Hello,

We sell service robots from a catalogue to visitor centres, teaching labs and small workshops. We would like you to design a wheeled humanoid robot with two arms, five-fingered hands and a head. It will greet visitors, fetch documents, sort parts and load small machines. We expect to sell 100 a year.

In its normal stance it should be about 1.7 m tall, so that people can talk to it face to face. Each hand carries 3 kg, also with the arm stretched out level. We need at least 750 mm from shoulder to fingertips. It has to pick things off a trolley shelf 500 mm above the floor and put them down at 1,500 mm. It must see what it grips and find its own way.

It works indoors on dry floors, at up to 1 m/s, through 800 mm doorways, over 15 mm sills and up 1:12 ramps. It should run for 5 hours on a charge. One person must be able to change the battery. Our charging dock touches the robot from behind with two contacts, 40 mm apart and 82 mm above the floor.

People will stand next to it. A push of 150 N at the chest must not tip it when it is standing still. There must be an emergency stop within reach. After a stop, or if the power fails, the arms and body stay where they are and the hands keep their grip. We want no cables outside that could snag.

Some customers will take a hand off and fit their own gripper, so each wrist needs a tool flange to ISO 9409-1-31.5-4-M5.

The robot may weigh 150 kg at most, which is the limit of our delivery lift. We take it out of its crate with a hoist, so it must hang upright.

Kind regards

## Design

## Loads from the trolley, the arm and the sill

- **Level arm.** The load sits 752 mm from the shoulder: 3 × 9.81 × 0.752 = 22 N m. The arm itself, estimated at 8.7 kg centred 0.27 m out, adds 23 N m. Total 45 N m.
- **Low pick.** With ankle, knee and hip at 70°, 130° and 80°, the shoulders drop to about 1,080 mm and the grip reaches 500 mm, some 170 mm ahead of the base. Ankle torque, from shank, thigh, torso, arms, head and load: (14×0.15 + 13×0.18 + 11×0.11 + 17.4×0.33 + 1.5×0.21 + 6×0.64) × 9.81 ≈ 150 N m.
- **Push.** 150 N at 1.25 m gives 110 N m sideways at the ankle, 510 mm up.
- **Sill.** A 75 mm castor meets a 15 mm sill at 53°. With an estimated 350 N on the front pair, it needs 350 × tan 53° ≈ 465 N.

## Choices that set the layout

| Question | Chosen | Alternative, and why it loses |
|---|---|---|
| Lowering the shoulders | Folding leg: ankle, knee, hip | A one-stage column has about 345 mm between base and belly when down, and needs 300 mm of stroke. That leaves 45 mm of guide, and it cannot lean forward |
| Standing | Four castors, two sprung drive wheels | Balancing on two wheels falls over when power fails. Rigid wheels lift 15 × 250/505 = 7 mm off the floor when the front castors stand on a sill |
| Joint gears | Strain wave | 0.1° of play in a planetary gear at the shoulder alone moves the fingertips 1.5 mm |
| Wrist | Crossing axes, one driven by a rod from the forearm | Modules in series add about 42 mm, and raise the load's torque from 5.1 to 6.3 N m |

Three leg joints set height, fore-and-aft position and lean separately. Seven axes per arm place the hand and still let the elbow move clear. With two in the neck and two wheels, that makes 21.

## One joint module in four sizes

Motor torque × ratio × an assumed 0.7 efficiency must cover the rating. The needs listed are covered down to an efficiency of 45/(0.7×120) = 0.54.

| Size, joints | Needs, N m | Motor gives | Rated / peak | Brake holds |
|---|---|---|---|---|
| 40: leg | 150; about 180 with both loaded arms level | 2.4×160×0.7 = 269 | 265 / 647 | 640 |
| 20: shoulder | 45 | 0.7×120×0.7 = 59 | 52 / 113 | 120 |
| 17: arm twist, elbow | 21 | 0.42×100×0.7 = 29 | 29 / 70 | 60 |
| 14: forearm, wrist, neck | 6 | 0.125×100×0.7 = 8.8 | 8.5 / 25 | 20; none in neck |

A crossed roller bearing carries each output. The leg joints get a second bearing on the undriven side, 96 mm away, so the 110 N m side moment becomes 1.1 kN at each. The shank's rails are 50 mm deep sideways.

## Keeping the drive wheels on the floor

Each 170 mm hub motor trails on a swing arm, pressed down by a gas strut with about 240 N at the tyre. The pivot lies 75 mm high and 135 mm ahead of the axle, so driving forward adds 75/135 = 0.56 of the push. On the sill the tyres carry 480 + 0.56×465 = 740 N and need a friction of 0.63. Each wheel gives 465×0.085/2 = 20 N m, over its rated 15 but under its peak of 40. The ramp needs 137×9.81/12 = 112 N, or 4.8 N m per wheel. The struts lock when the wheel brakes close, so the wheels then help to support the body.

## Fingers that hold without power

A 100 N screw actuator in the palm drives each finger on a lever of 6 to 8.2 mm, so at least 0.6 N m. On a handle at the middle joint, 34 mm out, four fingers hold 4×0.6/0.034 = 71 N against a load of 29 N. The screws lock themselves. A crossed link curls the fingertip. The thumb swings on a gear motor with an output lock.

## Pieces for a hundred robots a year

This volume does not carry injection moulds, so shapes follow cutters, print beds and simple forms.

| Pieces | Material | Process and what it asks |
|---|---|---|
| Leg beams, fork plates, arm brackets | 7075-T6 | Milled; rounded inside corners |
| Shoulder beam and plates, ankle bracket | 6061-T6 | Milled |
| Module housings | 7075-T6, 6061-T6 | Turned; bearing seats open to one end |
| Rotor shafts | 42CrMo4 | Turned, seats ground |
| Chassis, deck | S235 | Laser cut, 10 and 8 mm; weight low down |
| Torso shells, top cover | ABS | Vacuum formed; draft |
| Visor | PC | Vacuum formed |
| Base skirts | PA6 | Rotationally moulded, then routed |
| Limb covers, hands | PA12 | Powder printed |
| Fingertips, palm pads | NBR | Pressed |

Motors, reducers, bearings, brakes, encoders, castors, struts, battery, computers, lidar, camera and force sensors are bought. The force sensor's outer face is the tool flange.

## Cables through the joints

Three 4.6 mm cables climb the leg through 26 mm bores. A 4 mm bundle runs down each arm through bores of 8 and 10 mm. The neck's 8 mm bores pass a 3 mm bus beside the camera lead's 4 mm plug. At the wrist fork there is no hollow shaft on the flex axis, so a short run lies outside, crossing that axis so that its length hardly changes.

The stop button opens two contactors and the brake relay. Springs then close every brake.

## Assembly and service

Modules are built on the bench. The base is completed with its covers, then come the leg, the torso and the head with theirs, and last the arms, with cables threaded as each joint closes. The battery slides out at the rear after four door screws, the plugs and two pack screws. For other work the door and the pedestal's cover come off, and the top cover slides up the fork.

## Check against the brief

| Target | Verdict |
|---|---|
| 1.7 m tall | Met: 1,699 mm in the normal stance; 1,738 with the leg straight |
| 3 kg per hand, arm level | Met on torque: 45 of 52 N m. Pinch grip to be tested |
| Reach 750 mm | Met: 860 |
| 500 to 1,500 mm | Met by geometry: the low pick as above, and 1,500 mm lies 119 mm over the shoulders in the normal stance; balance in the low pick to be tested |
| 1 m/s | Met going forward with loads held close: 675°/s on an 85 mm radius. Otherwise 0.3 m/s; the buyer must be asked whether that will do |
| 800 mm doorway | Met with arms hanging: 613 |
| 15 mm sill | To be tested |
| 1:12 ramp | Met on torque: 4.8 of 15 N m. Balance when starting uphill to be tested |
| 5 hours | Not shown: 48×30/5 allows 288 W on average, and computers, logic and released brakes can take 75 + 48×(0.5 + 2.8) = 233 W before any motor turns. The draw over a working day must be worked out, and the pack enlarged if it is higher |
| Battery change | Met: one 14.5 kg pack |
| Dock | Met: contacts 40 mm apart, 82 mm high |
| 150 N push | To be tested; estimate 131×9.81×0.2/1.25 = 206 N with the arms hanging. Both loaded arms held out shift the balance forward by (17.4×0.27 + 6×0.752)/137 = 0.067 m: 137×9.81×0.133/1.25 = 143 N from behind, a miss. The front castors must move forward, by a distance to be worked out; the base must grow with them, as they already swing close behind the skirt |
| Holds after a stop | Met for arms, leg and hands, with 640 N m of brake against 415 at the ankle; the head may sink, so its nod joint needs the arms' size 14 brake, and the neck's bus a wire to release it |
| No outside cables | Missed at both wrist forks; a soft cuff must enclose each run, and may cost some wrist travel |
| Emergency stop within reach | Met from beside and behind: on the back, 1.36 m up. From the front one must reach round. A second button must go on the chest; its place beside the speaker is to be worked out |
| Sees its grip, finds its way | Depth camera in the face and lidar on the base; to be tested |
| Tool flange | Met for screws, dowel and 20 mm bore; the rim is 62 mm across, not the standard's 40, and the bore is only 3 mm deep. The sensor must be ordered with the standard's rim and bore depth |
| 150 kg | Estimate 131, which is 11 over my working budget of 120; to be weighed |
| Hoist | Two M8 eyes at the shoulders, 140 kg each; hanging angle to be tested |

These weak spots stay open, and must be settled before release:

- The worst permitted pose may ask about 415 N m of the ankle, above its continuous rating, so the motor can hold it only briefly before the brake must take over. How long must be worked out from the motor's heating, and set in the controller.
- The short base cannot stand under every mix of joint angles. A leg stretched out level would tip it, so the safety controller must bar such poses, within limits to be worked out from the weighed masses.
- With loads held out, a sill may need a friction of 0.8. The arms must draw them in first, or the front castors need larger wheels. Speed is kept to 0.3 m/s over sills, astern and with a load held out, and every start to 0.8 m/s².

## No stop button in front, and castors too far back

The model that follows has none of the five changes asked for in the table above. All five hold up its release.

design.py (build123d, millimetres) builds the pieces and their assembly, and ends with product, the parts list, where each made piece names the folder of its shop programs. Its other words: bodies: what moves as one, the first standing still; joins: how the copies of a body hold; joints: a tree, each at 0 in the pose drawn; stops: copies that meet at the end of a range; loops: pins that close a linkage; couples: gears, screws, belts and cables; rolls: how it runs on the floor; cables: drawn only; order: each copy with the way it comes from, and how far; show: about six seconds of the product at work; along: threaded on before the wire is fixed; yearly: how many are made in a year; spec: the ratings, loads, sizes and flows of such a product; drives: what moves each axis; tools: tool points with their payload. Part 1 of 6:

FILE: design.py
"""Wheeled two-armed humanoid with 21 axes: two wheels, a folding leg of three, two arms of seven and a neck of two; five-fingered hands."""

import math
from bisect import bisect
from collections import defaultdict
from contextlib import contextmanager
from dataclasses import dataclass
from functools import cache
from itertools import accumulate, groupby
from typing import NamedTuple

from build123d import *


# ---------------------------------------------------------------- Axes and pose
ANKLE_Y, ANKLE_Z = 170, 510
SHANK, HIP = 320, (-21, 281)  # ankle to knee; the hip's y and z from the knee, inside the belly
TORSO_HIP = (-20, -20)  # the hip's y and z in the torso, whose origin is the middle of the belly
SHOULDER_X, SHOULDER_Z = 229, 290  # shoulder centres, in the torso
UPPER_ARM, FOREARM = 300, 280
ELBOW_OFFSET = 20  # the elbow axis lies in front of both arm axes, so that the arm folds further
HAND_FACE = 72  # wrist centre to tool flange
NECK_Y, NECK_Z = 10, 428  # neck centre, in the torso
LEG_POSE = dict(ankle=28, knee=24, hip=-4)
ARM_POSE = {1: dict(pitch=0, roll=0, twist=5, elbow=37, forearm=97, flex=-18, wave=3),
            -1: dict(pitch=0, roll=0, twist=11, elbow=38, forearm=-65, flex=-18, wave=-10)}
FINGER_POSE = dict(index=12, middle=12, ring=14, little=22)
THUMB_POSE = {1: dict(swing=5, flex=12), -1: dict(swing=20, flex=15)}
SIDES = {1: "left", -1: "right"}

# Ranges from the straight, hanging pose, and speeds in degrees a second. Covers meet at knee 145, roll -25 and 100, and nod 27
RANGES = dict(ankle=(0, 80), knee=(0, 140), hip=(-20, 90), pitch=(-45, 135), roll=(-15, 90), twist=(-160, 160), elbow=(0, 140),
              forearm=(-160, 160), flex=(-45, 45), wave=(-45, 45), turn=(-90, 90), nod=(-30, 25))
SPEEDS = dict(ankle=30, knee=45, hip=45, pitch=120, roll=120, twist=150, elbow=150, forearm=180, flex=180, wave=180, turn=90, nod=90)

# ---------------------------------------------------------------- Fits and fasteners
SLIP, PRESS, BOND, LEAD = 0.04, 0.02, 0.05, 0.4  # pilot clearance, interference, glue line, lead-in chamfer
RETAINED = 0.02  # play of an outer ring that retaining compound holds
GEAR_FIT, RACE_FIT = 0.01, 0.005  # play of the pilots that centre a strain wave set; a k5 bearing seat, over size
M6_OVER = 0.01  # a pin of tolerance m6, over size
WIDE_SLIP = 0.12  # clearance of the leg's pilots, which are 100 across or more
PRINTED = 0.25  # play round what is bedded in a printed piece
PITCH = {2: 0.4, 2.5: 0.45, 3: 0.5, 4: 0.7, 5: 0.8, 6: 1, 8: 1.25, 10: 1.5}
CLEARANCE = {2: 2.4, 2.5: 2.9, 2.9: 3.3, 3: 3.4, 4: 4.5, 5: 5.5, 6: 6.6, 8: 9, 10: 11}
HEAD = {2: 3.8, 2.5: 4.5, 2.9: 5.6, 3: 5.5, 4: 7, 5: 8.5, 6: 10, 8: 13, 10: 16}  # ISO 4762; 2.9 is the screw for plastics
SUNK_HEAD = 2.24  # ISO 10642, in thread diameters
KEY = {2: 1.5, 2.5: 2, 3: 2.5, 4: 3, 5: 4, 6: 5, 8: 6, 10: 8}
LENGTHS = (4, 5, 6, 8, 10, 12, 14, 16, 20, 25, 30, 35, 40, 45, 50, 55, 60, 65, 70, 80, 90, 100)
X, Y, Z, NX, NY, NZ = (1, 0, 0), (0, 1, 0), (0, 0, 1), (-1, 0, 0), (0, -1, 0), (0, 0, -1)
UP = (Align.CENTER, Align.CENTER, Align.MIN)
CUT, KEEP = Mode.SUBTRACT, Mode.INTERSECT


# ---------------------------------------------------------------- Joint modules, in four sizes
@dataclass(frozen=True)
class Size:
    """One size of joint module. The output face lies on z = 0 and looks up; the properties are depths below it. Patterns are (circle, thread, count)."""
    n: int  # frame size of the strain wave set
    ratio: int
    rated: float  # N m at the output
    peak: float
    od: float  # circular spline and output bearing
    teeth: float  # pitch diameter
    spline: float  # width of the circular spline
    cup: float  # flexspline, from its boss to the circular spline
    boss: tuple  # diameter, thickness
    boss_screws: tuple
    tie_screws: tuple
    out_d: float  # output ring
    out_len: float
    out_screws: tuple
    dowel: float
    proud: float  # output ring beyond the outer ring
    seal: float  # section of the lip seal
    tube: tuple  # cable sleeve: outside, bore
    tail: tuple  # its rear bearing: bore, outside, width
    bearing: tuple  # rotor bearings: bore, outside, width
    lip: float  # wall behind each rotor bearing
    stator: tuple  # outside, bore, stack, end winding
    rotor_bore: float
    motor: tuple  # N m all day, amperes
    barrel: float
    flange: float
    floor: float  # flange behind the circular spline
    mount_screws: tuple
    post_screws: tuple
    brake: tuple  # diameter, length, ear, N m
    grams: tuple  # reducer, output bearing, motor, brake

    spline_at = property(lambda s: s.out_len + s.cup)
    spline_end = property(lambda s: s.spline_at + s.spline)
    flange_at = property(lambda s: s.spline_at - 2.5)
    seat = property(lambda s: s.spline_end + s.floor)  # where the module bears on its link
    bearing_at = property(lambda s: s.spline_end + 0.5 + s.lip)
    wall_end = property(lambda s: s.bearing_at + s.bearing[2])
    stack_at = property(lambda s: s.wall_end + 0.5 + s.stator[3])
    stack_end = property(lambda s: s.stack_at + s.stator[2])
    plate_at = property(lambda s: s.stack_end + s.stator[3] + 0.5)
    barrel_end = property(lambda s: s.plate_at + 1.5)
    plate_end = property(lambda s: s.plate_at + s.bearing[2] + s.lip)
    brake_end = property(lambda s: s.plate_end + s.brake[1])
    board_at = property(lambda s: s.brake_end + 4.5)
    board_end = property(lambda s: s.board_at + BOARD)
    journal = property(lambda s: s.bearing[0] - 1)  # seats of wave generator, brake hub and encoder
    lead_r = property(lambda s: (s.brake[0] + s.stator[0]) / 4)  # where the motor's leads leave
    lead_hole = property(lambda s: (s.stator[0] - s.brake[0]) / 2 - 1.6)
    inlet_r = property(lambda s: s.barrel / 2 - 8)  # the bus sockets; the outlet lies opposite the inlet
    outlet_r = property(lambda s: s.journal / 2 + 9)
    board_d = property(lambda s: s.barrel - 1)
    pilot = property(lambda s: s.barrel + 4 * (s.n == 40))  # in the leg it is also the shoulder for the support bearing
    rear_at = property(lambda s: s.plate_at - WAVE_WASHER)  # the rear rotor bearing
    tail_end = property(lambda s: s.brake_end + 1.4)
    tail_at = property(lambda s: s.tail_end - s.tail[2])
    shaft_end = property(lambda s: s.tail_at - 0.8)
    shaft_bore = property(lambda s: s.tube[0] + 0.5)
    out_thread = property(lambda s: s.out_len - 4.5)  # depth of the output ring's threads
    mount_thread = property(lambda s: s.floor if s.mount_screws[0] < s.od else s.seat - s.flange_at)


BOARD, PILOT = 1.6, 1.5  # drive board; depth of the recess that centres a link on an output ring
BOSS_RIM, WAVE_WASHER, ENCODER_HUB = 1.2, 1, 2  # rim that centres a flexspline; fitted height of the bearings' spring; seat of the encoder's hub on the shaft
POSTS_AT, MOTOR_LEAD_AT, BRAKE_LEAD_AT = 60, 120, 240  # degrees round the board from its bus inlet
PHASE_PADS, PHASE_INSET = {"yellow": 148, "blue": 90, "red": 28}, 6.5  # where the three motor wires meet the board, and how far inside its rim
PLUG = 6.5  # height at which a cable leaves its plug, above the board
LOOM, BUS, NECK_BUS, COAX, CORE, LEAD_D = 4.6, 4, 3, 2.5, 5, 0.7  # the leg's three cables, arm bus, neck bus, camera lead, 6 mm2 power core, finger leads
JOURNAL_PRESS = {14: 0.03, 17: 0.03, 20: 0.035, 40: 0.04}  # the rotor shaft's journals, over size: r6, which is tight in every H7 bore
JOURNAL_FLAT = {14: 0.4, 17: 0.8, 20: 0.8, 40: 1.2}  # depth of the two flats by which a journal drives its wave generator or brake hub
PHASE_WIRE = {14: 0.85, 17: 1.3, 20: 1.3, 40: 2.2}  # PTFE on 0.2, 0.5, 0.5 and 1.5 mm2
GROOVE = (16, 6.5)  # way of the leg's cables along the motor barrel: width, depth
S14 = Size(14, 100, 8.5, 25, 50, 35.6, 6, 17.5, (23, 2.5), (17, 3, 6), (44, 2.5, 6), 32, 12.5, (23, 3, 4), 3, 2.5, 3, (11, 8), (10, 15, 4), (15, 21, 4), 1,
           (40, 25.5, 10, 3.5), 17, (0.125, 2.2), 53, 65, 2.5, (59, 2.5, 4), (46, 2.5, 3), (32, 9, 1.5, 0.2), (90, 135, 75, 45))
S17 = Size(17, 100, 29, 70, 60, 43.2, 6.5, 21, (28, 3), (19.5, 4, 6), (54, 3, 6), 40, 14.5, (29, 4, 4), 4, 2.5, 3, (11, 8), (10, 15, 4), (17, 23, 4), 1,
           (50, 35, 14, 4), 26, (0.42, 4.4), 63, 77, 3, (70, 3, 6), (56, 2.5, 3), (40, 12, 1.5, 0.6), (150, 235, 160, 85))
S20 = Size(20, 120, 52, 113, 70, 50.8, 7.5, 21.5, (33, 3), (24, 4, 6), (62, 3, 8), 46, 16, (35, 5, 4), 5, 2.5, 3, (14, 10), (12, 18, 4), (20, 27, 4), 1,
           (60, 43, 14, 4.5), 33, (0.7, 5.5), 73, 90, 3.5, (82, 4, 6), (66, 2.5, 3), (50, 12, 1.5, 1), (280, 340, 215, 130))
S40 = Size(40, 160, 265, 647, 135, 101.6, 17, 29, (66, 6), (50, 8, 6), (120, 6, 8), 98, 24.5, (82, 6, 8), 8, 4, 5, (32, 26), (30, 37, 4), (40, 52, 7), 1.5,
           (80, 59, 26, 5.5), 48, (2.4, 11), 100, 143, 11.5, (120, 6, 8), (90, 4, 3), (70, 18.5, 3, 4), (1700, 2150, 680, 420))
MODULE_SIZES = (S14, S17, S20, S40)


# ---------------------------------------------------------------- Arm and neck links
class Tee(NamedTuple):
    """A bracket that stands on one module's output and holds the next across it."""
    below: Size
    above: Size
    foot: float  # thickness over the output face
    foot_r: float
    reach: float  # output face to the next axis
    offset: float
    ring: tuple  # its two faces, along the next axis


SHOULDER_TEE = Tee(S20, S20, 8, 31, 58, 0, (-5, 5))
ELBOW_TEE = Tee(S17, S17, 6, 29, 49, ELBOW_OFFSET, (-4, 4))
NECK_TEE = Tee(S14, S14, 5, 24, 42, 0, (-3, 3))
WRIST_TEE = Tee(S14, S14, 5, 24, 42, 0, (-15, 1))
WRIST_RING_R, WRIST_TROUGH = 36, (17.5, -5)  # the flex module's ring; half width and floor of the trough that a driver passes to the foot's screws
CABLE_SLOT, INSIDE_R = 7, 6.5  # slots for the harness; inside corners of milled links
ROLL_FACE = SHOULDER_TEE.ring[1] + S20.seat  # shoulder centre to the roll module's output
ELBOW_FACE = ELBOW_TEE.ring[1] + S17.seat
FLEX_FACE = WRIST_TEE.ring[1] + S14.seat
NOD_FACE = NECK_TEE.ring[1] + S14.seat
TWIST_FACE = UPPER_ARM - ELBOW_TEE.reach  # shoulder centre to the twist module's output
FOREARM_FACE = 134  # elbow axis to the forearm module's output
YOKE_LEG, YOKE_FOOT, YOKE_R = 12, (-62, -53), 29  # shoulder yoke: leg's thickness, foot's faces, leg's half width
ELBOW_LEG, ELBOW_R, ELBOW_FOOT = 8.5, 26, 7
ELBOW_RING = FOREARM_FACE - S14.seat  # elbow axis to the forearm module's seat
WRIST_REACH = FOREARM - FOREARM_FACE  # forearm module's output to the wrist centre
FLEX_Z = WRIST_REACH - WRIST_TEE.reach  # wrist centre to the axis of the flex module
FORK_BAR, FORK_X, FORK_R = (62, 70), (39, 43.5), 11
CROSS, CROSS_X, CROSS_END, CRANK, CRANK_T, EYE_R = 10, (32.9, 37.9), 9, 26, 6, 5.5
WAVE_FACE = CROSS / 2 + S14.seat
ROD_X, ROD_T, ROD_BUSH = FLEX_FACE - PILOT + CRANK_T, 3, (5, 7)
TRUNNION, TRUNNION_FLANGE = (6, 8, 3), (12, 1)  # plain bush: bore, outside, length in the fork; its flange
HAND_LEG, HAND_R, HAND_FOOT, SENSOR_D, SENSOR_SCREWS = 6.5, 20, (-48, -41), 62, (44, 4, 4)
FLANGE_SCREWS, FLANGE_PILOT = (31.5, 5, 4), 20  # tool flange to ISO 9409-1-31.5-4-M5

# ---------------------------------------------------------------- Leg and torso frame
LEG_FACE, PLATE_X, PLATE_R = 77, (75, 87), 63  # output face, fork plates and their radius
BEAM_X = (LEG_FACE - S40.seat - 20, LEG_FACE - S40.seat)
BEAM_R, BEAM_HALF, BEAM_NECK = 72, 58, (6, 54)
RAIL_X, RAIL_R = -BEAM_X[0], 73.5  # beyond this radius round the modules, both beams are as thick to one side as to the other
HOOK_R, HOOK_ENDS, NECK_TANGENT = (84.5, 114), (-22, 15), -41  # the thigh's neck passes behind the belly: its radii about the hip; the angles between which it joins the ring, and at which its back runs out straight
SUPPORT = (100, 116, 8)  # thin-section bearing on the undriven side
SUPPORT_X, SUPPORT_BORE, SUPPORT_PILOT, SUPPORT_SCREWS = -32, 103, 106, (116, 4, 4)
THIGH_BLOCK = ((-53, 104, 8), (-24, 104, 8), (38, 178, 6), (-53, 178, 14))
THIGH_BOLTS = {1: ((-43, 116), (-41, 166), (16, 168), (-12, 140)), -1: ((-43, 142), (-14, 168), (-27, 122), (2, 154))}  # driven and undriven side
THIGH_DOWEL, LEG_DOWEL = (-27, 153), 8
FOOT_TOP, FOOT_POCKET, FOOT_BOLTS = 410, (53, 44), [(x, y) for x in (-64, 64) for y in (-51, -17, 17, 51)]
PEDESTAL_BOLTS, PEDESTAL_DOWEL, PEDESTAL_END = [(y, z) for y in (-48, 48) for z in (-142, -112)], (0, -127), -156
SHELF = (222, 234, 123, PLATE_R)  # shoulder beam: underside, top, half width, half depth
SHOULDER_PLATE, SHOULDER_FOOT, SHOULDER_HEEL = 10, 48, (30, 15)  # thickness, half width; the foot's length and height
# The robot is hoisted upright, on a spreader bar, by two eye bolts DIN 580 M8 (140 kg each) that take the places of the lifting caps
LIFTING_EYE, LIFTING_LUG, LIFTING_HOLE = (103, 0, 342), (22, 12), 40  # an eye's seat; width and thickness of its lug; the shells' hole, in which the ring turns
LIFTING_CAP = (356, 25, 220)  # its face follows the shoulder: height over the eye, fall in degrees, radius from front to back
SHOULDER_SEAT = SHOULDER_X - SHOULDER_TEE.reach - S20.seat
NECK_SEAT = NECK_Z - NECK_TEE.reach - S14.seat
SHELF_BOLTS, SHOULDER_BOLTS, BUTT_DOWELS = (-56, -44, 44, 56), (-40, -15, 15, 40), (-25, 25)  # along y


class Sleeve(NamedTuple):
    """A tube with a module in the ring at one end, and a tapped band at the other."""
    module: Size
    length: float
    bore: float
    ring: float
    screws: tuple


SLEEVE_THREAD = 10
ARM_SLEEVE = Sleeve(S17, TWIST_FACE - S17.seat + YOKE_FOOT[0], 78, 8, (86, 4, 4))
NECK_POST = Sleeve(S14, NECK_SEAT - SHELF[1], 66, 6, (74, 4, 4))
TRAY_Z, TRAY_T, COMPUTER = (110, 216), 3, (120, 100, 55)
JUNCTION, JUNCTION_HOLES, JUNCTION_LIFT = (84, 56), (76, 48), 6
FRAME_T, FRAME_HALF, FRAME_REAR = 5, 32, (58, 84)  # camera frame: thickness, half width, outer face and top of its rear flange

# ---------------------------------------------------------------- Base
CHASSIS_Z, DECK_Z = (100, 110), (278, 286)
CHASSIS, WHEEL_WELL = (260, -250, 385, 85), (156, -26, 160)  # half width, front, rear, corner; inner edge, front, rear
BASE_MID, WHEEL_D, WHEEL_X, HUB_SCREWS, HUB_THREAD, HUB_PILOT = 65, 170, (199, 252), (27, 5, 4), 12, 16
CASTORS = [(s * x, y) for x, y in ((165, -190), (186, 315)) for s in (-1, 1)]  # under the chassis' four corners
CASTOR_D = 75  # wheel diameter
CASTOR_W = 25  # tread width
CASTOR_H = 100  # total height, floor to plate top
CASTOR_PL = 77  # plate length
CASTOR_PW = 67  # plate width
CASTOR_PT = 2.5  # plate thickness
CASTOR_HX = 61.5  # bolt holes apart, along the plate's length
CASTOR_HY = 51.5  # bolt holes apart, along its width
CASTOR_HOLE = 8.2  # bolt hole
CASTOR_OFF = 30  # axle behind the swivel axis
CASTOR_HUB = 32  # hub length, between the fork's legs
CASTOR_AXLE = 8  # axle bolt
CASTOR_T = 2.5  # fork sheet thickness
CASTOR_RACE = 50  # diameter of the swivel bearing
CASTOR_RH = 9  # height of the swivel bearing
DECK, DECK_POSTS, DECK_POST_D = (160, 0, 266), [(x, y) for y in (20, 246) for x in (-140, 140)], 25
COVER_POSTS = [(x, y) for y in (125, 215) for x in (-106, 106)]
CABLE_HOLE, CABLE_HOLE_AT = 36, (185, 200)  # on each side of the battery, for the leads of the rear ports
LANE_X, LANE_Y = 122.5, (215, -65)  # leads from the rear run between the battery's tray and the deck's posts, to which they are tied
CLAMP_X, CLAMP_Y, CLAMP_HOLES, CLAMP_T = -20, (35, 110), 28, 4  # the leg cable's clamps, under the deck
# The body stands on the four castors. Each drive wheel trails on a swing arm, which a damped gas strut presses down with 240 N at the tyre; the wheel's own push
# adds 0.56 of itself to that. The struts lock whenever the wheels' brakes are closed. The arm drops 12 at the foot of a 1:12 ramp, and rises 16 over a 15 sill.
SWING_X, SWING_PIVOT, SWING_TRAVEL, SWING_NOSE = (176, 196), (-70, 75), (-5, 7), 28
PIVOT_CHEEK = 20  # thickness of the pivot's outer block
STRUT, STRUT_EYE, STRUT_VALVE = (22, 106, 8), (18, 10, 8), (20, 32, 36)  # tube, its length, rod; outside, width, pin; the valve's diameter, depth under the eye and reach
STRUT_Y, STRUT_Z, STRUT_OUT, STRUT_STROKE = 100, (65, 253), 205, 40  # its two pins; from eye to eye when it is fully out
BATTERY, BATTERY_Y, BATTERY_TRAY = (230, 300, 150), 110, (2, 75)
TRAY_FEET, TRAY_LIP, BATTERY_PEG = (120, 318), (110, 40), (90, 25, 10)  # the tray's screws; half width and height of its front lip; x, z and diameter of the pack's pegs in that lip
BATTERY_SOCKET = (35, 20, 120)  # on the pack's back, open to the right: width, depth, height of its middle
DOOR, DOOR_Z, DOOR_GAP, DOOR_RAIL = (280, 164, 10), 188, 1, (120, 160, -60, 76, 8)  # the battery's opening: width, height, corner; a rail's edges and thickness
CONSOLE_Y, CONSOLE = 330, {"Power button": -90, "Reset button": -30, "Status lamp": 30, "Service socket": 90}  # on the top cover's rear slope
BUTTON, LAMP, SERVICE = (22, 25, 30, 3), (16, 19, 26, 2.5), (16, 19, 15, 3)  # barrel, nut across flats, depth behind the cover's face, nut's thickness
NUT_AT = 2  # the panel for which their nuts are drawn
SKIRT_BLOCKS = {-1: (-105, -45), 1: (180, 240)}  # along y, in front and behind
LIDAR_Y, LIDAR, LIDAR_HOLES = -132, (65, 38, 48), (48, 36)  # body's width and height, dome
PLINTH = (84, -190, -40, 329)  # width, front, rear, top
BASE_PLAN = ((300, -318), (326, 140), (308, 448))  # half width and y of the covers, where their sides would reach BASE_BOTTOM
BASE_BOTTOM, BASE_RIM, BASE_TOP, BASE_WALL, BASE_LEAN, BASE_CORNER = 35, 45, 344, 3, 12, 135
BASE_CREST = ((-340, 270), (-10, BASE_TOP, 600), (255, BASE_TOP, 200), (470, 280))
SEAM_Y, SEAM_Z, SEAM_SLOPE, SEAM_GAP = 140, 159, 7, 1
SCOOP_Y, SCOOP_Z, SCOOP_SLOPE, SCOOP_BANK = 75, 318, 6, 38
PINHOLE, BANK_HOLE = 6, (98, 56)  # small holes in the top cover's flanks, and at this place beside the pedestal's foot
RANGER, SIDE_WINDOW, PORT_Z = (34, 19, 14), (76, 38, 24), 82  # bezel's width and height, stem; level of the rear ports
# Bought boxes on the chassis: centre, size, grams
UNITS = {"Navigation computer": ((0, -196), (150, 88, 55), 900, "fanless navigation computer 24 V 35 W"),
         "Wheel drive": ((0, -98), (130, 70, 35), 420, "two-axis servo drive 48 V 2 x 15 A with safe torque off, separate logic and brake supplies, brake and lock outputs, and braking chopper"),
         "Converter": ((-150, -190), (70, 84, 35), 380, "DC-DC converter 48 V to 24 V 240 W, with push-button on/off and shutdown signal"),
         "Safety controller": ((150, -190), (70, 84, 60), 300, "two-channel safety controller with safe CAN, monitored reset, key inputs and tilt sensor, 24 V 4 W"),
         "Fuse": ((-190, 262), (44, 54, 30), 130, "five-way fuse holder with fuses 40 A, 20 A, 7.5 A, 5 A and 5 A, 80 V"),
         "Terminal block": ((-217, -158), (40, 96, 35), 170, "distribution terminal block 48 V 60 A, with branch fuses 30 A, 25 A and 5 A, 24 V and signal poles"),
         "Branch fuses": ((217, -158), (40, 96, 35), 130, "six-way fuse block, 80 V: 5 A, 3 A and 3 A on 24 V; 1 A, 3 A and 2 A on 48 V"),
         "Precharge unit": ((-112, -83), (56, 40, 28), 110, "precharge relay with 22 ohm 50 W resistor and voltage check, 48 V, coil 24 V"),
         "Logic relay": ((94, -190), (30, 50, 28), 40, "DC relay 60 V 6 A, coil 24 V"),
         "Brake relay": ((115, -120), (44, 40, 40), 120, "safety relay with two force-guided contacts in series and feedback, 60 V DC 6 A, coils 24 V"),
         "Charge relay": ((-186, 322), (44, 40, 28), 70, "DC relay 60 V 30 A with dock detection, coil 24 V"),
         "Release supply": ((188, 305), (80, 90, 45), 480, "standby supply with charger and protected 24 V 1.2 Ah battery, 72 W: outputs 24 V and 2 x 48 V, current limited, with blocking diodes"),
         "Braking resistor": ((170, -120), (44, 40, 22), 160, "aluminium-housed braking resistor 5 ohm 100 W")}
CONTACTORS, CONTACTOR = ((-115, -125), (-170, -125)), (40, 40, 55)
PORTS = {"Isolator": -84, "Charging contacts": 0, "Brake release": 84}
SOCKET, SOCKET_PITCH = (9, 5), 12  # the keyed sockets on the boxes' lids: width, height
SOCKETS = {"Navigation computer": ("shutdown", "leg", "drive", "lidar", *range(8), "service", "24 V"),
           "Wheel drive": ("right", "right lock", "plus", "minus", "bus", "supply", "safety", "resistor", "left lock", "left"),
           "Converter": ("minus", "plus", "button", "out", "shutdown"),
           "Safety controller": ("logic", "leg", "first", "second", "24 V", "wheels", "precharge", "charge", "key", "release", "brakes", "reset", "lamp"),
           "Fuse": ("converter", "in", "drives", "rails", "charge", "precharge"),
           "Terminal block": ("rails", "safety", "computer", "converter", "charge", "precharge", "leg plus", "leg minus", "leg signals", "minus", "drive minus", "drive plus", "plus"),
           "Branch fuses": ("computer", "24 V", "safety", "block", "logic", "wheels", "brakes", "release"),
           "Precharge unit": ("out", "coil", "in"), "Logic relay": ("coil", "out", "in", "brakes"), "Brake relay": ("in", "coil", "out"),
           "Charge relay": ("dock", "fuse", "coil"), "Release supply": ("24 V", "out", "switch"), "Braking resistor": ("in",), "Contactor": ("out", "coil", "in")}

# ---------------------------------------------------------------- Covers
WALL = 2.5
LEG_R, SHANK_HALF, CHEEK_X, THIGH_TOP = 76, 44, (46, 95), 194
DRUM_R, DRUM_HALF, DRUM_END = 117, 34, 98  # the pelvis cover, under the back
BELLY, BELLY_SLOT = (98, 73), ((-51, -96), (102, -12))  # its rounding, and in front; the y and z at which the slot under it begins and ends
SIDE_DRAFT, TORSO_SEAM = 3, 0.6  # of the torso's two formed shells; the gap between their trimmed edges
SHELL_EARS = ((118, 50), (126, 205))  # x and z of the screws that hold the front shell from inside
ARMHOLE, NECKLINE = ((0, SHOULDER_Z, 50), (0, 160, 17)), (375, 19, 3)  # neckline: height at the parting, fall to the front, and to the rear for the forming tool
SPEAKER_Z, SPEAKER_D, STOP_Z, STOP_PAD, FAN_Z, FAN = 208, 58, 270, 42, 175, (60, 25, 50)
SHOULDER_R, SHOULDER_SLOT, ARM_SEAM, ARM_END, ELBOW_CAP_R, ELBOW_CAP_END, FOREARM_SEAM = 60, 33, 121, 253.5, 41, 57, 105
SHROUD_END, ELBOW_PARTING = 25, 8
WRIST_CAP_R, WRIST_CAP_Y, WRIST_VENT, COLLAR_R = 32, (-55, 47), (3, 25), 48  # the vent in the white cap: diameter, and distance toward the hand
# Rows: z, x0, x1, y0, y1, fullness
TORSO_ROWS = [(-101, -138, 138, -102, 102, 3.4), (25, -141, 141, -103, 102, 3.4), (80, -146, 146, -105, 103, 3.4), (150, -148, 148, -114, 105, 3.3),
              (230, -149, 149, -124, 106, 3.2), (290, -148, 148, -119, 104, 3.1), (325, -143, 143, -103, 98, 2.9), (346, -124, 124, -84, 90, 2.6),
              (362, -90, 90, -62, 80, 2.3), (378, -64, 64, -50, 71, 2.1), (402, -56, 56, -46, 66, 2)]
HEAD_ROWS = [(-50, -30, 30, -66, 12, 2.1), (-36, -48, 48, -82, 36, 2.1), (-15, -63, 63, -96, 54, 2.2), (18, -77, 77, -107, 69, 2.3),
             (58, -85, 85, -112.5, 78, 2.3), (180, -87, 87, -114, 80, 2.25)]
HEAD_DOME, VISOR_AT, VISOR_TILT, CHIN = 86, (0, -87, -26), 29, -37
FACE_PANEL = (48, (45, -5), 0.6)  # sunk into the visor under the camera: half width, top and bottom, depth
CAMERA, CAMERA_AT, CAMERA_TILT, CAMERA_HOLES = (90, 25, 25), (0, -100, 90), 8, 45
ELBOW_ROWS = [(-FOREARM_SEAM, -48, 48, -28, 68, 2.1), (-80, -47, 54, -29, 66, 2.4), (-55, -41, 60, -34, 59, 2.9), (-30, -12, 62, -36, 49, 3.6),
              (0, 18, 62, -41, 41, 3.6), (22, 28, 62, -35, 35, 3.6), (41, 30, 61, -25, 25, 3.4)]
FOREARM_ROWS = [(44, -53, 53, -54, 54, 3.3), (75, -55, 55, -57, 57, 3.4), (112, -55, 55, -54, 54, 3.4), (145, -49, 49, -48, 48, 2.6), (FOREARM - FOREARM_SEAM - 1, -48, 48, -48, 48, 2.1)]
PALM_ROWS = [(-120, -43, 43, -12, 15, 5), (-100, -43, 43, -15, 16, 5), (-72, -41, 41, -22, 17.5, 4), (-48, -33, 33, -29, 21, 3), (-22, -30, 30, -30, 27, 2.5), (0, -29, 29, -29, 29, 2)]

# ---------------------------------------------------------------- Hand
FINGER_PITCH, KNUCKLE, FINGER_W, LUG_W, LINK_T, PLAY = 21, (-2, -131.5), 17, 10.4, 1.5, 0.3
PROXIMAL, DISTAL, TIP_AT, PIN = 34, 42, 14, 2
LEVER, COUPLER, FINGER_FLEX = 8.2, 5.5, 85  # radius of the pin that the actuator pushes, radius of the coupling pins, range
ACTUATOR, ROD_D, EYE_D, TAIL_LUG = (11, 36), 4, 5, 3  # section, length; its rod, the eyes at both its ends, and the rear eye beyond the case
ACTUATOR_PIN = (6, 52)  # y and z from the knuckle of the pin that it swings on, so that its rod is only pushed and pulled
FINGER_PAD, TIP_CORE = (12, 15, 2), 18  # the rubber fingertip is drawn over a core of this length
THUMB_AT, THUMB_DROP, THUMB_ROLL, METACARPAL, THUMB_SWING = (13, -17, -62), 26, 50, 64, 90
THUMB_MOTOR, THUMB_FLAT = (16, 30, 4), 0.5  # diameter, length, shaft; depth of the shaft's flat
THUMB_HUB, THUMB_BUSH, THUMB_LUG = (-14, 8), (3, 5, 5), 6  # the hub's ends; bore, outside and length of the bush in its lower end; thickness of the lug under it
THUMB_INSERT = (10, 11)  # the steel hexagon in the hub, which takes the shaft's flat: across flats, length
ADAPTER, ADAPTER_BORE, PALM_BACK, PALM_PAD = (50, 10), 10, 11.6, (-9, -117, -53.5)  # pad: its floor, lower and upper end
HAND_BOARD, HAND_BOARD_AT = (40, 44), (0, -3, -44)


# ================================================================ Features
class Bore(NamedTuple):
    """A hole from at along way. kind: drill, countersunk, ream, or tap or seat, which may end in "through". m: the screw that passes or bites; sink: depth of its counterbore."""
    at: tuple
    way: tuple
    d: float
    depth: float
    kind: str = "drill"
    m: float = 0
    sink: float = 0


def clear(spots, way, m, depth, sink=0):
    return [Bore(at, way, CLEARANCE[m], depth, "drill", m, sink) for at in spots]


def tapped(spots, way, m, depth, through=False):
    return [Bore(at, way, m, depth, "tap through" if through else "tap", m) for at in spots]


def drilled(spots, way, d, depth, kind="drill"):
    return [Bore(at, way, d, depth, kind) for at in spots]


def countersink(m):
    return round(SUNK_HEAD * m + 0.2, 1)


def polar(r, angle):
    return r * math.cos(math.radians(angle)), r * math.sin(math.radians(angle))


def bolt_circle(pattern, z, start=None):
    """Places on a bolt circle about z; unless start is given, half a step off the x axis."""
    pcd, _, count = pattern
    return [(*polar(pcd / 2, (180 / count if start is None else start) + k * 360 / count), z) for k in range(count)]


def frame_at(at, z, x=None):
    return Plane(at, x, z).location if x else Plane(at, z_dir=z).location


def point(frame, at=(0, 0, 0)):
    return tuple(round(v, 9) + 0.0 for v in (frame * Pos(*at)).position)


def heading(frame, way=Z):
    return tuple(round(v, 12) + 0.0 for v in ((frame * Pos(*way)).position - frame.position).normalized())


def moved(frame, holes):
    return [h._replace(at=point(frame, h.at), way=heading(frame, h.way)) for h in holes]


def cut_holes(holes):
    """Threads are plain at the major diameter; under a blind one the tap drill goes three pitches further. A seat has a lead-in."""
    for (d, depth, kind, m, sink), alike in groupby(holes, lambda h: h[2:]):
        with Locations(*[frame_at(h.at, h.way) for h in alike]):
            Cylinder(d / 2, depth, align=UP, mode=CUT)
            if kind.startswith("seat"):
                Cone(d / 2 + LEAD, d / 2, LEAD, align=UP, mode=CUT)
            if kind == "countersunk":
                Cone(countersink(m) / 2, d / 2, (countersink(m) - d) / 2, align=UP, mode=CUT)
            if kind == "tap":
                Cylinder((d - PITCH[m]) / 2, depth + 3 * PITCH[m], align=UP, mode=CUT)
            if sink:
                Cylinder(HEAD[m] / 2 + 0.25, sink, align=UP, mode=CUT)


def profile(*corners):
    """A sketch through corners (u, v) or (u, v, radius)."""
    with BuildSketch() as sketch:
        with BuildLine():
            Polyline(*[c[:2] for c in corners], close=True)
        make_face()
        for c in corners:
            if len(c) > 2 and c[2]:
                fillet(sketch.vertices().sort_by_distance((*c[:2], 0))[0], c[2])
    return sketch.sketch


def wrap(*circles):
    """The sketch that a belt encloses round circles (u, v, radius), counter-clockwise."""
    runs = []
    for (u, v, r), (u2, v2, r2) in zip(circles, circles[1:] + circles[:1]):
        out = math.degrees(math.atan2(v2 - v, u2 - u) - math.acos((r - r2) / math.hypot(u2 - u, v2 - v)))
        runs.append((Vector(u, v) + polar(r, out), Vector(u2, v2) + polar(r2, out), out))
    with BuildSketch() as sketch:
        with BuildLine():
            for (u, v, r), before, (a, b, out) in zip(circles, runs[-1:] + runs, runs):
                if r:
                    ThreePointArc(before[1], Vector(u, v) + polar(r, before[2] + (out - before[2]) % 360 / 2), a)
                Line(a, b)
        make_face()
    return sketch.sketch


def disc(r, u=0, v=0):
    with BuildSketch() as sketch:
        with Locations((u, v)):
            Circle(r)
    return sketch.sketch


def slot(a, b, width):
    return wrap((*a, width / 2), (*b, width / 2))


def oblong(u0, u1, v0, v1, r=0):
    return profile((u0, v0, r), (u1, v0, r), (u1, v1, r), (u0, v1, r))


def slab(sketch, axis, a, b, mode=Mode.ADD, at=Location()):
    """Extrudes a sketch from a to b along x (drawn in y, z), y (drawn in x, z) or z (drawn in x, y)."""
    plane, way = {"x": (Plane.YZ.offset(a), X), "y": (Plane.XZ.offset(-a), Y), "z": (Plane.XY.offset(a), Z)}[axis]
    extrude(at * plane.location * sketch, amount=b - a, dir=heading(at, way), mode=mode)


def lathe(corners, mode=Mode.ADD, at=Location()):
    """Revolves corners (radius, z) about z."""
    revolve(at * Plane.XZ.location * profile(*corners), axis=at.z_axis, mode=mode)


def ring(inside, outside, a, b, mode=Mode.ADD, at=Location()):
    lathe([(inside / 2, a), (outside / 2, a), (outside / 2, b), (inside / 2, b)], mode, at)


def blended(radius, *shapes):
    """The union of sketches, with the inside corners where they meet rounded."""
    own = [v.center() for shape in shapes for v in shape.vertices()]
    with BuildSketch() as sketch:
        for shape in shapes:
            add(shape)
        fillet([v for v in sketch.vertices() if all((v.center() - p).length > 0.01 for p in own)], radius)
    return sketch.sketch


def chamfered(corners):
    """Corners (radius, z, chamfer) of a turned profile, with their chamfers drawn out."""
    out = []
    for before, c, after in zip(corners[-1:] + corners, corners, corners[1:] + corners[:1]):
        here = Vector(*c[:2])
        out += [tuple(here + (Vector(*p[:2]) - here).normalized() * c[2])[:2] for p in (before, after)] if len(c) > 2 else [c]
    return out


# ================================================================ Sculpted bodies
def section(z, x0, x1, y0, y1, n, pull=0):
    """The outline at height z. n: 2 an ellipse, 3 full, 6 nearly square. pull: for a half that is formed along y, from a parting at y = 0."""
    if pull:
        y0, y1 = (-y1, y1) if pull > 0 else (y0, -y0)
    x, y, edges = (x0 + x1) / 2, (y0 + y1) / 2, []
    for wide in (x1 - x, x0 - x):
        turns = [k * math.pi / 400 for k in range(401)]
        fine = [Vector(x + wide * (abs(math.sin(t)) ** (2 / n) if 0 < k < 400 else 0), y + (y1 - y) * math.copysign(abs(math.cos(t)) ** (2 / n), math.cos(t)), z) for k, t in enumerate(turns)]
        fine = [p - Vector((p.X - x) / abs(wide) * pull * p.Y * math.tan(math.radians(SIDE_DRAFT)), 0, 0) for p in fine]
        run = [0, *accumulate((b - a).length for a, b in zip(fine, fine[1:]))]
        spots = [(bisect(run, s := run[-1] * k / 12) - 1, s) for k in range(1, 12)]
        points = [fine[0], *(fine[i] + (fine[i + 1] - fine[i]) * ((s - run[i]) / (run[i + 1] - run[i])) for i, s in spots), fine[-1]]
        ways = [Vector(way * wide, 0, 0).normalized() * (run[-1] / 12) for way in (1, -1)]
        edges.append(Edge.make_spline(points, ways, parameters=list(range(13)), scale=False))
    return Wire(edges)


def rounded(row, depth, how, across=1):
    """Rows that close an end over depth: a "dome", or "flat" with an edge of that radius, which across scales in y."""
    z, x0, x1, y0, y1, n = row
    x, y, out = (x0 + x1) / 2, (y0 + y1) / 2, []
    for f in (0.12, 0.2, 0.3, 0.4, 0.5, 0.6, 0.7, 0.8, 0.87, 0.93, 0.97, 0.99, 1):
        k, edge = (f, 0) if how == "dome" else (1, abs(depth) * (1 - f))
        out.append((z + depth * (1 - math.sqrt(1 - f * f)), x + (x0 - x) * k + edge, x + (x1 - x) * k - edge, y + (y0 - y) * k + edge * across, y + (y1 - y) * k - edge * across, n))
    return out


def even(rows, least):
    """Rows at even steps, on curves that pass through the given ones and never overshoot them."""
    steps = [math.hypot(b[0] - a[0], max(abs(v - u) for u, v in zip(a[1:5], b[1:5]))) for a, b in zip(rows, rows[1:])]
    rates = [[(v - u) / h for u, v in zip(a, b)] for a, b, h in zip(rows, rows[1:], steps)]
    slopes = [rates[0], *([2 * p * q / (p + q) if p * q > 0 else 0 for p, q in zip(a, b)] for a, b in zip(rates, rates[1:])), rates[-1]]
    out, count = [], min(max(round(sum(steps) / 15), least), 36)
    for i in range(count):
        s, k = i * sum(steps) / (count - 1), 0
        while k < len(steps) - 1 and s > steps[k]:
            s, k = s - steps[k], k + 1
        t, h = s / steps[k], steps[k]
        out.append([(1 + 2 * t) * (1 - t) ** 2 * a + t * (1 - t) ** 2 * h * p + t * t * (3 - 2 * t) * b + t * t * (t - 1) * h * q for a, b, p, q in zip(rows[k], rows[k + 1], slopes[k], slopes[k + 1])])
    return out


def body(rows, wall=0.0, start=None, end=None, pull=0):
    """A smooth solid along z through rows. start, end: (depth, "dome" or "flat") closes that end. With wall: the room inside, which runs past an open end."""
    if pull:  # a formed sheet is as thick in its corners as elsewhere
        rows = [(*r[:5], r[5] + wall * (r[5] - 2) / 80) for r in (rows[0], *even(rows[1:], 36))]
    if wall:
        near = [(rows[max(k - 1, 0)], rows[min(k + 1, len(rows) - 1)]) for k in range(len(rows))]
        rows = [(r[0], *(r[i] + wall * math.hypot(1, (b[i] - a[i]) / (b[0] - a[0])) * (1 if i % 2 else -1) for i in range(1, 5)), r[5]) for r, (a, b) in zip(rows, near)]
    for way, how in ((1, start), (-1, end)):
        first, rest = (rows[0], rows[1:]) if way > 0 else (rows[-1], rows[-2::-1])
        first = (first[0] + way * (wall if how else -bool(wall)), *first[1:])
        rows = ((rounded(first, way * (how[0] - wall), *how[1:]) if how else [first]) + list(rest))[::way]
    return Solid.make_loft([section(*r, pull) for r in even(rows, 28 if start or end else 14)])


def pillow(sketch, half, edge):
    """A side view, extruded to both sides of x = 0, with its edges rounded."""
    with BuildPart() as solid:
        slab(sketch, "x", -half, half)
        ends = solid.faces().sort_by(Axis.X)
        fillet(ends[0].edges() + ends[-1].edges(), edge)
    return solid.part


def cut_well(h, reach=150):
    """A sunk screw seat in a cover; a screw for plastics gets its pilot hole beyond."""
    bite = [(1.15, h.depth), (1.15, h.depth + 10.5), (0, h.depth + 10.5)] if h.m == 2.9 else [(0, h.depth)]
    lathe([(0, -reach), (HEAD[h.m] / 2 + 0.35, -reach), (HEAD[h.m] / 2 + 0.35, 0), (h.d / 2, 0), (h.d / 2, h.depth), *bite], CUT, frame_at(h.at, h.way))


def hollow(skin, room, seats=(), ties=(), parting=0):
    """Skin less room, with a boss round each of the screw seats, and a boss across the parting at each of ties (x, z)."""
    with BuildPart() as inside:
        add(room)
        for h in seats:
            slab(disc(HEAD[h.m] / 2 + 2), "z", -150, h.depth, CUT, frame_at(h.at, h.way))
        for x, z in ties:
            slab(disc(4.7, x, z), "y", -200, 200, CUT)
    with BuildPart() as cover:
        add(skin)
        add(inside.part, mode=CUT)
        for h in [*seats, *tie_screws(ties, parting)]:
            cut_well(h)
    return cover.part


def tie_screws(ties, parting=0):
    """Screws for plastics that draw a front half to its rear half"""
    return clear([(x, parting + 4, z) for x, z in ties], NY, 2.9, 4)


def wells(holes, grip=3):
    """The screw seats of a cover, over tapped holes of the frame"""
    return [clear([tuple(Vector(h.at) - Vector(h.way) * grip)], h.way, h.m, grip)[0] for h in holes]


def half(cover, end, parting=0, side=1, lie=Location()):
    """The front (-1) or rear (1) half of a cover; mirrored for the right side (-1)."""
    with BuildPart() as piece:
        add(lie * cover)
        slab(oblong(-500, 500, -900, 900), "y", *sorted((parting, parting + end * 500)), KEEP, lie)
        if side < 0:
            mirror(about=Plane.YZ, mode=Mode.REPLACE)
    return piece.part


def cut_from(solid, *tools):
    with BuildPart() as rest:
        add(solid)
        for tool in tools:
            add(tool, mode=CUT)
    return rest.part


# ================================================================ Skin
SEAM = Pos(0, SEAM_Y, SEAM_Z) * Rot(-SEAM_SLOPE, 0, 0)  # between top cover and skirts
SCOOP = Pos(0, SCOOP_Y, SCOOP_Z) * Rot(SCOOP_SLOPE, 0, 0)  # floor of the deck between the raised flanks
VISOR = Pos(*VISOR_AT) * Rot(90 - VISOR_TILT, 0, 0)  # z looks out of the face
FLANGE_X = SHOULDER_X - SHOULDER_TEE.reach - S20.flange_at  # the pitch module's flange
CAMERA_FRAME = Pos(*CAMERA_AT) * Rot(90 + CAMERA_TILT, 0, 0)


@cache
def base_plan():
    (x0, y0), (x1, y1), (x2, y2), r = *BASE_PLAN, BASE_CORNER
    return profile((-x0, y0, r), (x0, y0, r), (x1, y1, 1500), (x2, y2, r), (-x2, y2, r), (-x1, y1, 1500))


def on_base(x, y, z):
    """A frame on the covers' leaning wall at height z, opposite the point (x, y) outside."""
    foot, lean = base_plan().distance_to_with_closest_points((x, y, 0))[1], math.radians(BASE_LEAN)
    out = (Vector(x, y) - foot).normalized()
    return frame_at(foot - out * (z - BASE_BOTTOM) * math.tan(lean) + (0, 0, z), out * math.cos(lean) + (0, 0, math.sin(lean)), (-out.Y, out.X, 0))


@cache
def base_block(wall):
    """The base's covers as one body, wall inside their outer face."""
    with BuildPart() as block:
        extrude(Pos(0, 0, BASE_BOTTOM) * base_plan(), amount=330, taper=BASE_LEAN)
        fillet(block.faces().sort_by(Axis.Z)[0].edges(), 72)
        slab(profile(*BASE_CREST, (470, 500), (-340, 500)), "x", -400, 400, CUT)
        fillet([e for e in block.edges() if min(v.Z for v in e.vertices()) > 265 and abs(e.tangent_at().Z) < 0.5 and e.length < 700 and not crosswise(e)], 50)
        if wall:
            offset(amount=-wall)
    return block.part


def crosswise(edge):
    return edge.geom_type == GeomType.LINE and abs(edge.center().X) < 1 and -200 < edge.center().Y < 340


@cache
def base_skin(wall):
    with BuildSketch() as floor:
        add(profile((-178, -480), (178, -480), (178, -170, 260), (62, 20, 60), (-62, 20, 60), (-178, -170, 260)))
        if wall:
            offset(amount=wall * math.tan(math.radians(SCOOP_BANK / 2)), kind=Kind.INTERSECTION)
    with BuildPart() as scoop:
        extrude(Pos(0, 0, -wall) * floor.sketch, amount=50, dir=Z, taper=SCOOP_BANK - 90)
        fillet(scoop.faces().sort_by(Axis.Z)[0].edges().filter_by(lambda e: e.center().Y > -470), 25 + wall)
    block = base_block(wall)
    with BuildPart() as skin:
        add(block)
        add(SCOOP * scoop.part, mode=CUT)
        fillet(skin.edges(Select.NEW), 8 - wall)
    return skin.part


@cache
def pedestal_skin(wall):
    with BuildPart() as skin:
        add(pillow(wrap((0, 0, LEG_R - wall), (-82, -215, 20 - wall), (82, -215, 20 - wall)), CHEEK_X[1] + 1 - wall, 17 - wall))
        slab(oblong(-150, 150, -66 - wall, 150), "x", -CHEEK_X[0] - wall, CHEEK_X[0] + wall, CUT)
        slab(slot((0, 0), polar(200, 90 + RANGES["ankle"][1]), 2 * (LEG_R + 3 + wall)), "x", -CHEEK_X[0] - wall, CHEEK_X[0] + wall, CUT)
    return skin.part


@cache
def shank_skin(wall):
    return pillow(slot((0, 0), (0, SHANK), 2 * (LEG_R - wall)), SHANK_HALF - wall, 9 - wall / 2)


@cache
def thigh_skin(wall):
    """A fork whose back is open, so that the shank folds into it."""
    r, lift = 40 - wall, 1.5 * wall
    with BuildPart() as skin:
        add(pillow(wrap((0, 0, LEG_R - wall), (LEG_R - 40, THIGH_TOP - 40, r), (40 - LEG_R, THIGH_TOP - 40, r)), CHEEK_X[1] - wall, 26 - wall))
        slab(profile((-100, 122 + lift), (-34, 84 + lift, 12), (100, 243 + lift), (100, -100), (-100, -100)), "x", -CHEEK_X[0] - wall, CHEEK_X[0] + wall, CUT)
    return skin.part


@cache
def torso_skin(wall, end):
    """The front (-1) or rear (1), with the sloping neckline; it runs on past the parting. The rear's underside slopes, so that the torso can lean back."""
    height, front, rear = NECKLINE
    with BuildPart() as skin:
        add(body(TORSO_ROWS, wall, start=(BELLY[0], "flat", (BELLY[end < 0] - wall) / (BELLY[0] - wall)), pull=end))
        slab(Pos(0, height - wall) * profile((0, 0), polar(200, -rear), (0, 200), polar(200, 180 + front)), "x", -200, 200, CUT)
        slab(Pos(0, TORSO_ROWS[0][0] + 1 + wall) * profile((0, 0), polar(200, 180 - SIDE_DRAFT), (0, -200), polar(200, -RANGES["hip"][0])), "x", -200, 200, CUT)
    return skin.part


def armhole(grow=0):
    return wrap(*[(y, z, r + grow) for y, z, r in ARMHOLE])


@cache
def head_skin(wall):
    """With a flat band across the face, round the camera."""
    band = CAMERA[1] / 2 + 7 + 0.3 * wall
    with BuildPart() as skin:
        add(body(HEAD_ROWS, wall, end=(HEAD_DOME, "dome")))
        slab(profile((-band, -wall, 8 + wall), (band, -wall, 8 + wall), (band + 45, 30 - wall), (-band - 45, 30 - wall)), "x", -100, 100, CUT, CAMERA_FRAME)
        fillet(skin.edges(Select.NEW), 8 - wall)
    return skin.part


@cache
def shoulder_skin(wall):
    """A barrel about the roll axis that runs down into the upper arm."""
    r, edge = SHOULDER_R - wall, 34 - wall
    rows = [(z - (z == -ARM_SEAM) * bool(wall), wall - min(x, 55), x - wall, wall - y, y - wall, n) for z, x, y, n in ((-ARM_SEAM, 53, 53, 2), (-95, 54.5, 57, 2.2), (-62, 59, 65, 2.7), (-30, 63, 70, 3.6))]
    for angle in (0, 15, 30, 45, 58, 70, 82):
        x, z = polar(r, angle)
        y = 36 + math.sqrt(edge ** 2 - max(z - 26, 0) ** 2)
        rows.append((z, max(-x, wall - 55), x * 1.06, -y, y, 3.6 if angle < 30 else 3.2))
    return body(rows)


def upper_arm_outline(grow=0):
    return [(53 + grow, -ARM_SEAM - 0.5), (51.5 + grow, -195), (50 + grow, -ARM_END - grow, 9 + grow)]


@cache
def elbow_skin(wall):
    """The forearm's upper end, with its cheek beside the elbow and a hollow that takes the upper arm when it folds."""
    grow = 1 + 0.7 * wall
    with BuildPart() as skin:
        add(body(ELBOW_ROWS, wall, end=(14, "dome")))
        lathe([(0, -ARM_SEAM), *upper_arm_outline(grow), (ELBOW_TEE.foot_r + 9 + grow, -ARM_END - grow), (ELBOW_TEE.foot_r + grow, -ARM_END - 9.5 - grow), (0, -ARM_END - 9.5 - grow)], CUT, Rot(RANGES["elbow"][1], 0, 0) * Pos(0, ELBOW_OFFSET, UPPER_ARM))
        slab(disc(ELBOW_CAP_R + 1.5 + wall), "x", -100, SHROUD_END + 1 + wall, CUT)
    return skin.part


@cache
def forearm_skin(wall):
    return body(FOREARM_ROWS, wall)


@cache
def palm_skin():
    return body(PALM_ROWS)


# ================================================================ Standard parts
def make_screw(m, length):
    """ISO 4762."""
    with BuildPart() as screw:
        lathe(chamfered([(0, -length), (m / 2, -length, 0.6 * PITCH[m]), (m / 2, 0), (HEAD[m] / 2, 0), (HEAD[m] / 2, m, 0.1 * m), (0, m)]))
        with BuildSketch(Plane.XY.offset(m)):
            RegularPolygon(KEY[m] / 2, 6, major_radius=False)
        extrude(amount=-0.55 * m, mode=CUT)
    return screw.part


def make_sunk_screw(m, length):
    """ISO 10642."""
    head = SUNK_HEAD * m / 2
    with BuildPart() as screw:
        lathe(chamfered([(0, -length), (m / 2, -length, 0.6 * PITCH[m]), (m / 2, m / 2 - head), (head, 0), (0, 0)]))
        with BuildSketch():
            RegularPolygon(0.625 * m / 2, 6, major_radius=False)
        extrude(amount=-0.4 * m, mode=CUT)
    return screw.part


def make_tapping_screw(length):
    with BuildPart() as screw:
        lathe([(0, -length), (0.3, -length), (1.45, 2.3 - length), (1.45, 0), (2.75, 0), (2.75, 1.4), (1.8, 2.4), (0, 2.4)])
        with Locations((0, 0, 2.4)):
            Box(2.8, 0.6, 2.6, mode=CUT)
            Box(0.6, 2.8, 2.6, mode=CUT)
    return screw.part


def make_dowel(d, length):
    """ISO 2338 or ISO 8734."""
    with BuildPart() as dowel:
        lathe(chamfered([(0, 0), (d / 2, 0, d / 10), (d / 2, length, d / 10), (0, length)]))
    return dowel.part


def pulling_thread():
    return tapped([(0, 0, 0)], Z, 4, 6)


def make_pull_dowel(d, length):
    """ISO 8735: a screw in its end draws it out again."""
    with BuildPart() as dowel:
        add(make_dowel(d, length))
        cut_holes(pulling_thread())
    return dowel.part

def make_standoff(m, length, stud):
    with BuildPart() as standoff:
        with BuildSketch():
            RegularPolygon({2.5: 5, 3: 5.5, 4: 7}[m] / 2, 6, major_radius=False)
        extrude(amount=length)
        slab(disc(m / 2), "z", -stud, 0)
        cut_holes(standoff_thread(m, length))
    return standoff.part


def standoff_thread(m, length):
    return tapped([(0, 0, length)], NZ, m, min(3 * m, length - 1), True)


def make_o_ring(bore):
    with BuildPart() as o_ring:
        Torus((bore + 1) / 2, 0.5)
    return o_ring.part


def make_bearing_ring(bore, outside, width, inner):
    """One ring of a ball bearing."""
    land = (outside - bore) / 6.4
    split, rim, middle = bore / 2 + land, outside / 2 - land, width / 2
    groove = [(split, middle - width / 5), (split - land / 2, middle), (split, middle + width / 5)]
    with BuildPart() as race:
        if inner:
            lathe(chamfered([(bore / 2, 0, 0.2), (split, 0), *groove, (split, width), (bore / 2, width, 0.2)]))
        else:
            lathe(chamfered([(split + 0.05, 0.3), (rim, 0.3), (rim, 0), (outside / 2, 0, 0.2), (outside / 2, width, 0.2), (rim, width), (rim, width - 0.3), (split + 0.05, width - 0.3),
                             *[(r + 0.05, z) for r, z in groove[::-1]]]))
    return race.part


def make_bush(bore, outside, length, flange=None):
    """A flange (diameter, thickness) lies beyond its length."""
    with BuildPart() as bush:
        ring(bore + 0.02, outside, 0, length)
        if flange:
            ring(bore + 0.02, flange[0], length, length + flange[1])
    return bush.part


def make_shoulder_screw(d, length, m, stud, head):
    """The shoulder's end lies on z = 0."""
    top = length + head[1]
    with BuildPart() as screw:
        lathe(chamfered([(0, -stud), (m / 2, -stud, 0.6 * PITCH[m]), (m / 2, 0), (d / 2 - 0.01, 0, 0.2), (d / 2 - 0.01, length), (head[0] / 2, length), (head[0] / 2, top, 0.3), (0, top)]))
        with BuildSketch(Plane.XY.offset(top)):
            RegularPolygon(d / 4, 6, major_radius=False)
        extrude(amount=-0.4 * d, mode=CUT)
    return screw.part


# ================================================================ Joint module
def downward(*corners):
    """Corners (diameter, depth) or (diameter, depth, chamfer) of a module's piece, as a turned profile."""
    return chamfered([(d / 2, -depth, *rest) for d, depth, *rest in corners])


def posts(s, depth):
    return bolt_circle(s.post_screws, -depth, POSTS_AT)


def output_dowel(s, z):
    return [(0, s.out_screws[0] / 2, z)]


def output_ring_holes(s):
    return (tapped(bolt_circle(s.out_screws, 0), NZ, s.out_screws[1], s.out_thread, True)
            + tapped(bolt_circle(s.boss_screws, -s.out_len, 0), Z, s.boss_screws[1], s.out_thread, True))


def raceway(s, d):
    """The vee that the crossed rollers run in."""
    middle, side = (s.proud + s.seal + s.out_len) / 2, (s.out_len - s.proud - s.seal) / 4
    return [(d, middle - side), (d + 2 * side, middle), (d, middle + side)]


def boss_dowels(s, z):
    """Two hardened pins between the flexspline's screws carry the peak torque in shear."""
    return [(0, k * s.boss_screws[0] / 2, z) for k in (1, -1)]


def boss_dowel_holes(s):
    """In the output ring; the pins end flush with the flexspline's boss."""
    return drilled(boss_dowels(s, -s.out_len), Z, s.dowel, 2 * s.dowel - s.boss[1] + 0.5)


def make_output_ring(s):
    """Inner ring of the crossed roller bearing. A ground rim on its back centres the flexspline."""
    bore, rim, boss = s.tail[0] + RETAINED, s.out_len + BOSS_RIM, s.boss[0] + GEAR_FIT
    with BuildPart() as inner:
        lathe(downward((bore, 0), (s.out_d, 0, LEAD), *raceway(s, s.out_d), (s.out_d, rim, 0.3), (boss, rim, 0.3), (boss, s.out_len), (bore, s.out_len, 0.1)))
        cut_holes(output_ring_holes(s) + drilled(output_dowel(s, 0), NZ, s.dowel, s.dowel + 1) + boss_dowel_holes(s))
    return inner.part


def tie_holes(s):
    """Through outer ring, gear housing and circular spline."""
    m = s.tie_screws[1]
    return clear(bolt_circle(s.tie_screws, -s.proud, 0), NZ, m, s.spline_end - s.proud, m + 0.2)


def make_outer_ring(s):
    bore, lip = s.out_d + 0.06, s.out_d + 2 * s.seal
    with BuildPart() as outer:
        lathe(downward((lip, s.proud, 0.3), (s.od, s.proud, LEAD), (s.od, s.out_len, LEAD), (bore, s.out_len), *raceway(s, bore)[::-1], (bore, s.proud + s.seal), (lip, s.proud + s.seal)))
        cut_holes(tie_holes(s))
    return outer.part


def make_lip_seal(s):
    a, b, lip = s.proud, s.proud + s.seal, s.out_d + 2 * s.seal
    with BuildPart() as seal:
        lathe(downward((lip, a), (lip, b), (lip - 1.6, b), (lip - 1.6, a + 1), (s.out_d + 2, a + 1), (s.out_d + 1.4, b - 0.3), (s.out_d - 0.2, b - 0.8), (s.out_d + 0.8, a)))
    return seal.part


def boss_holes(s):
    return clear(bolt_circle(s.boss_screws, -s.out_len - s.boss[1], 0), Z, s.boss_screws[1], s.boss[1])


def cup_bore(s):
    return round(0.96 * s.teeth, 1)


def make_flexspline(s):
    back, bore = s.out_len + s.boss[1], cup_bore(s)
    with BuildPart() as cup:
        lathe(downward((s.tube[0] + 0.4, s.out_len), (s.boss[0], s.out_len, 0.2), (s.boss[0], back - 0.6), (bore + 0.9, back - 0.6, 0.5), (bore + 0.9, s.spline_at), (s.teeth, s.spline_at),
                       (s.teeth, s.spline_end), (bore, s.spline_end), (bore, back, 0.3), (s.tube[0] + 0.4, back)))
        cut_holes(boss_holes(s) + drilled(boss_dowels(s, -back), Z, s.dowel + GEAR_FIT, s.boss[1]))
    return cup.part


def make_circular_spline(s):
    with BuildPart() as spline:
        lathe(downward((s.teeth + 0.06, s.spline_at, 0.3), (s.od, s.spline_at, 0.3), (s.od, s.spline_end, 0.3), (s.teeth + 0.06, s.spline_end)))
        cut_holes(tie_holes(s))
    return spline.part


def beyond_flats(s, play=0):
    """What lies outside the two flats of a journal, or of the bore that it drives."""
    x = (s.journal - play) / 2 - JOURNAL_FLAT[s.n]
    return disc(s.journal / 2 + LEAD) - oblong(-x, x, -s.journal, s.journal)
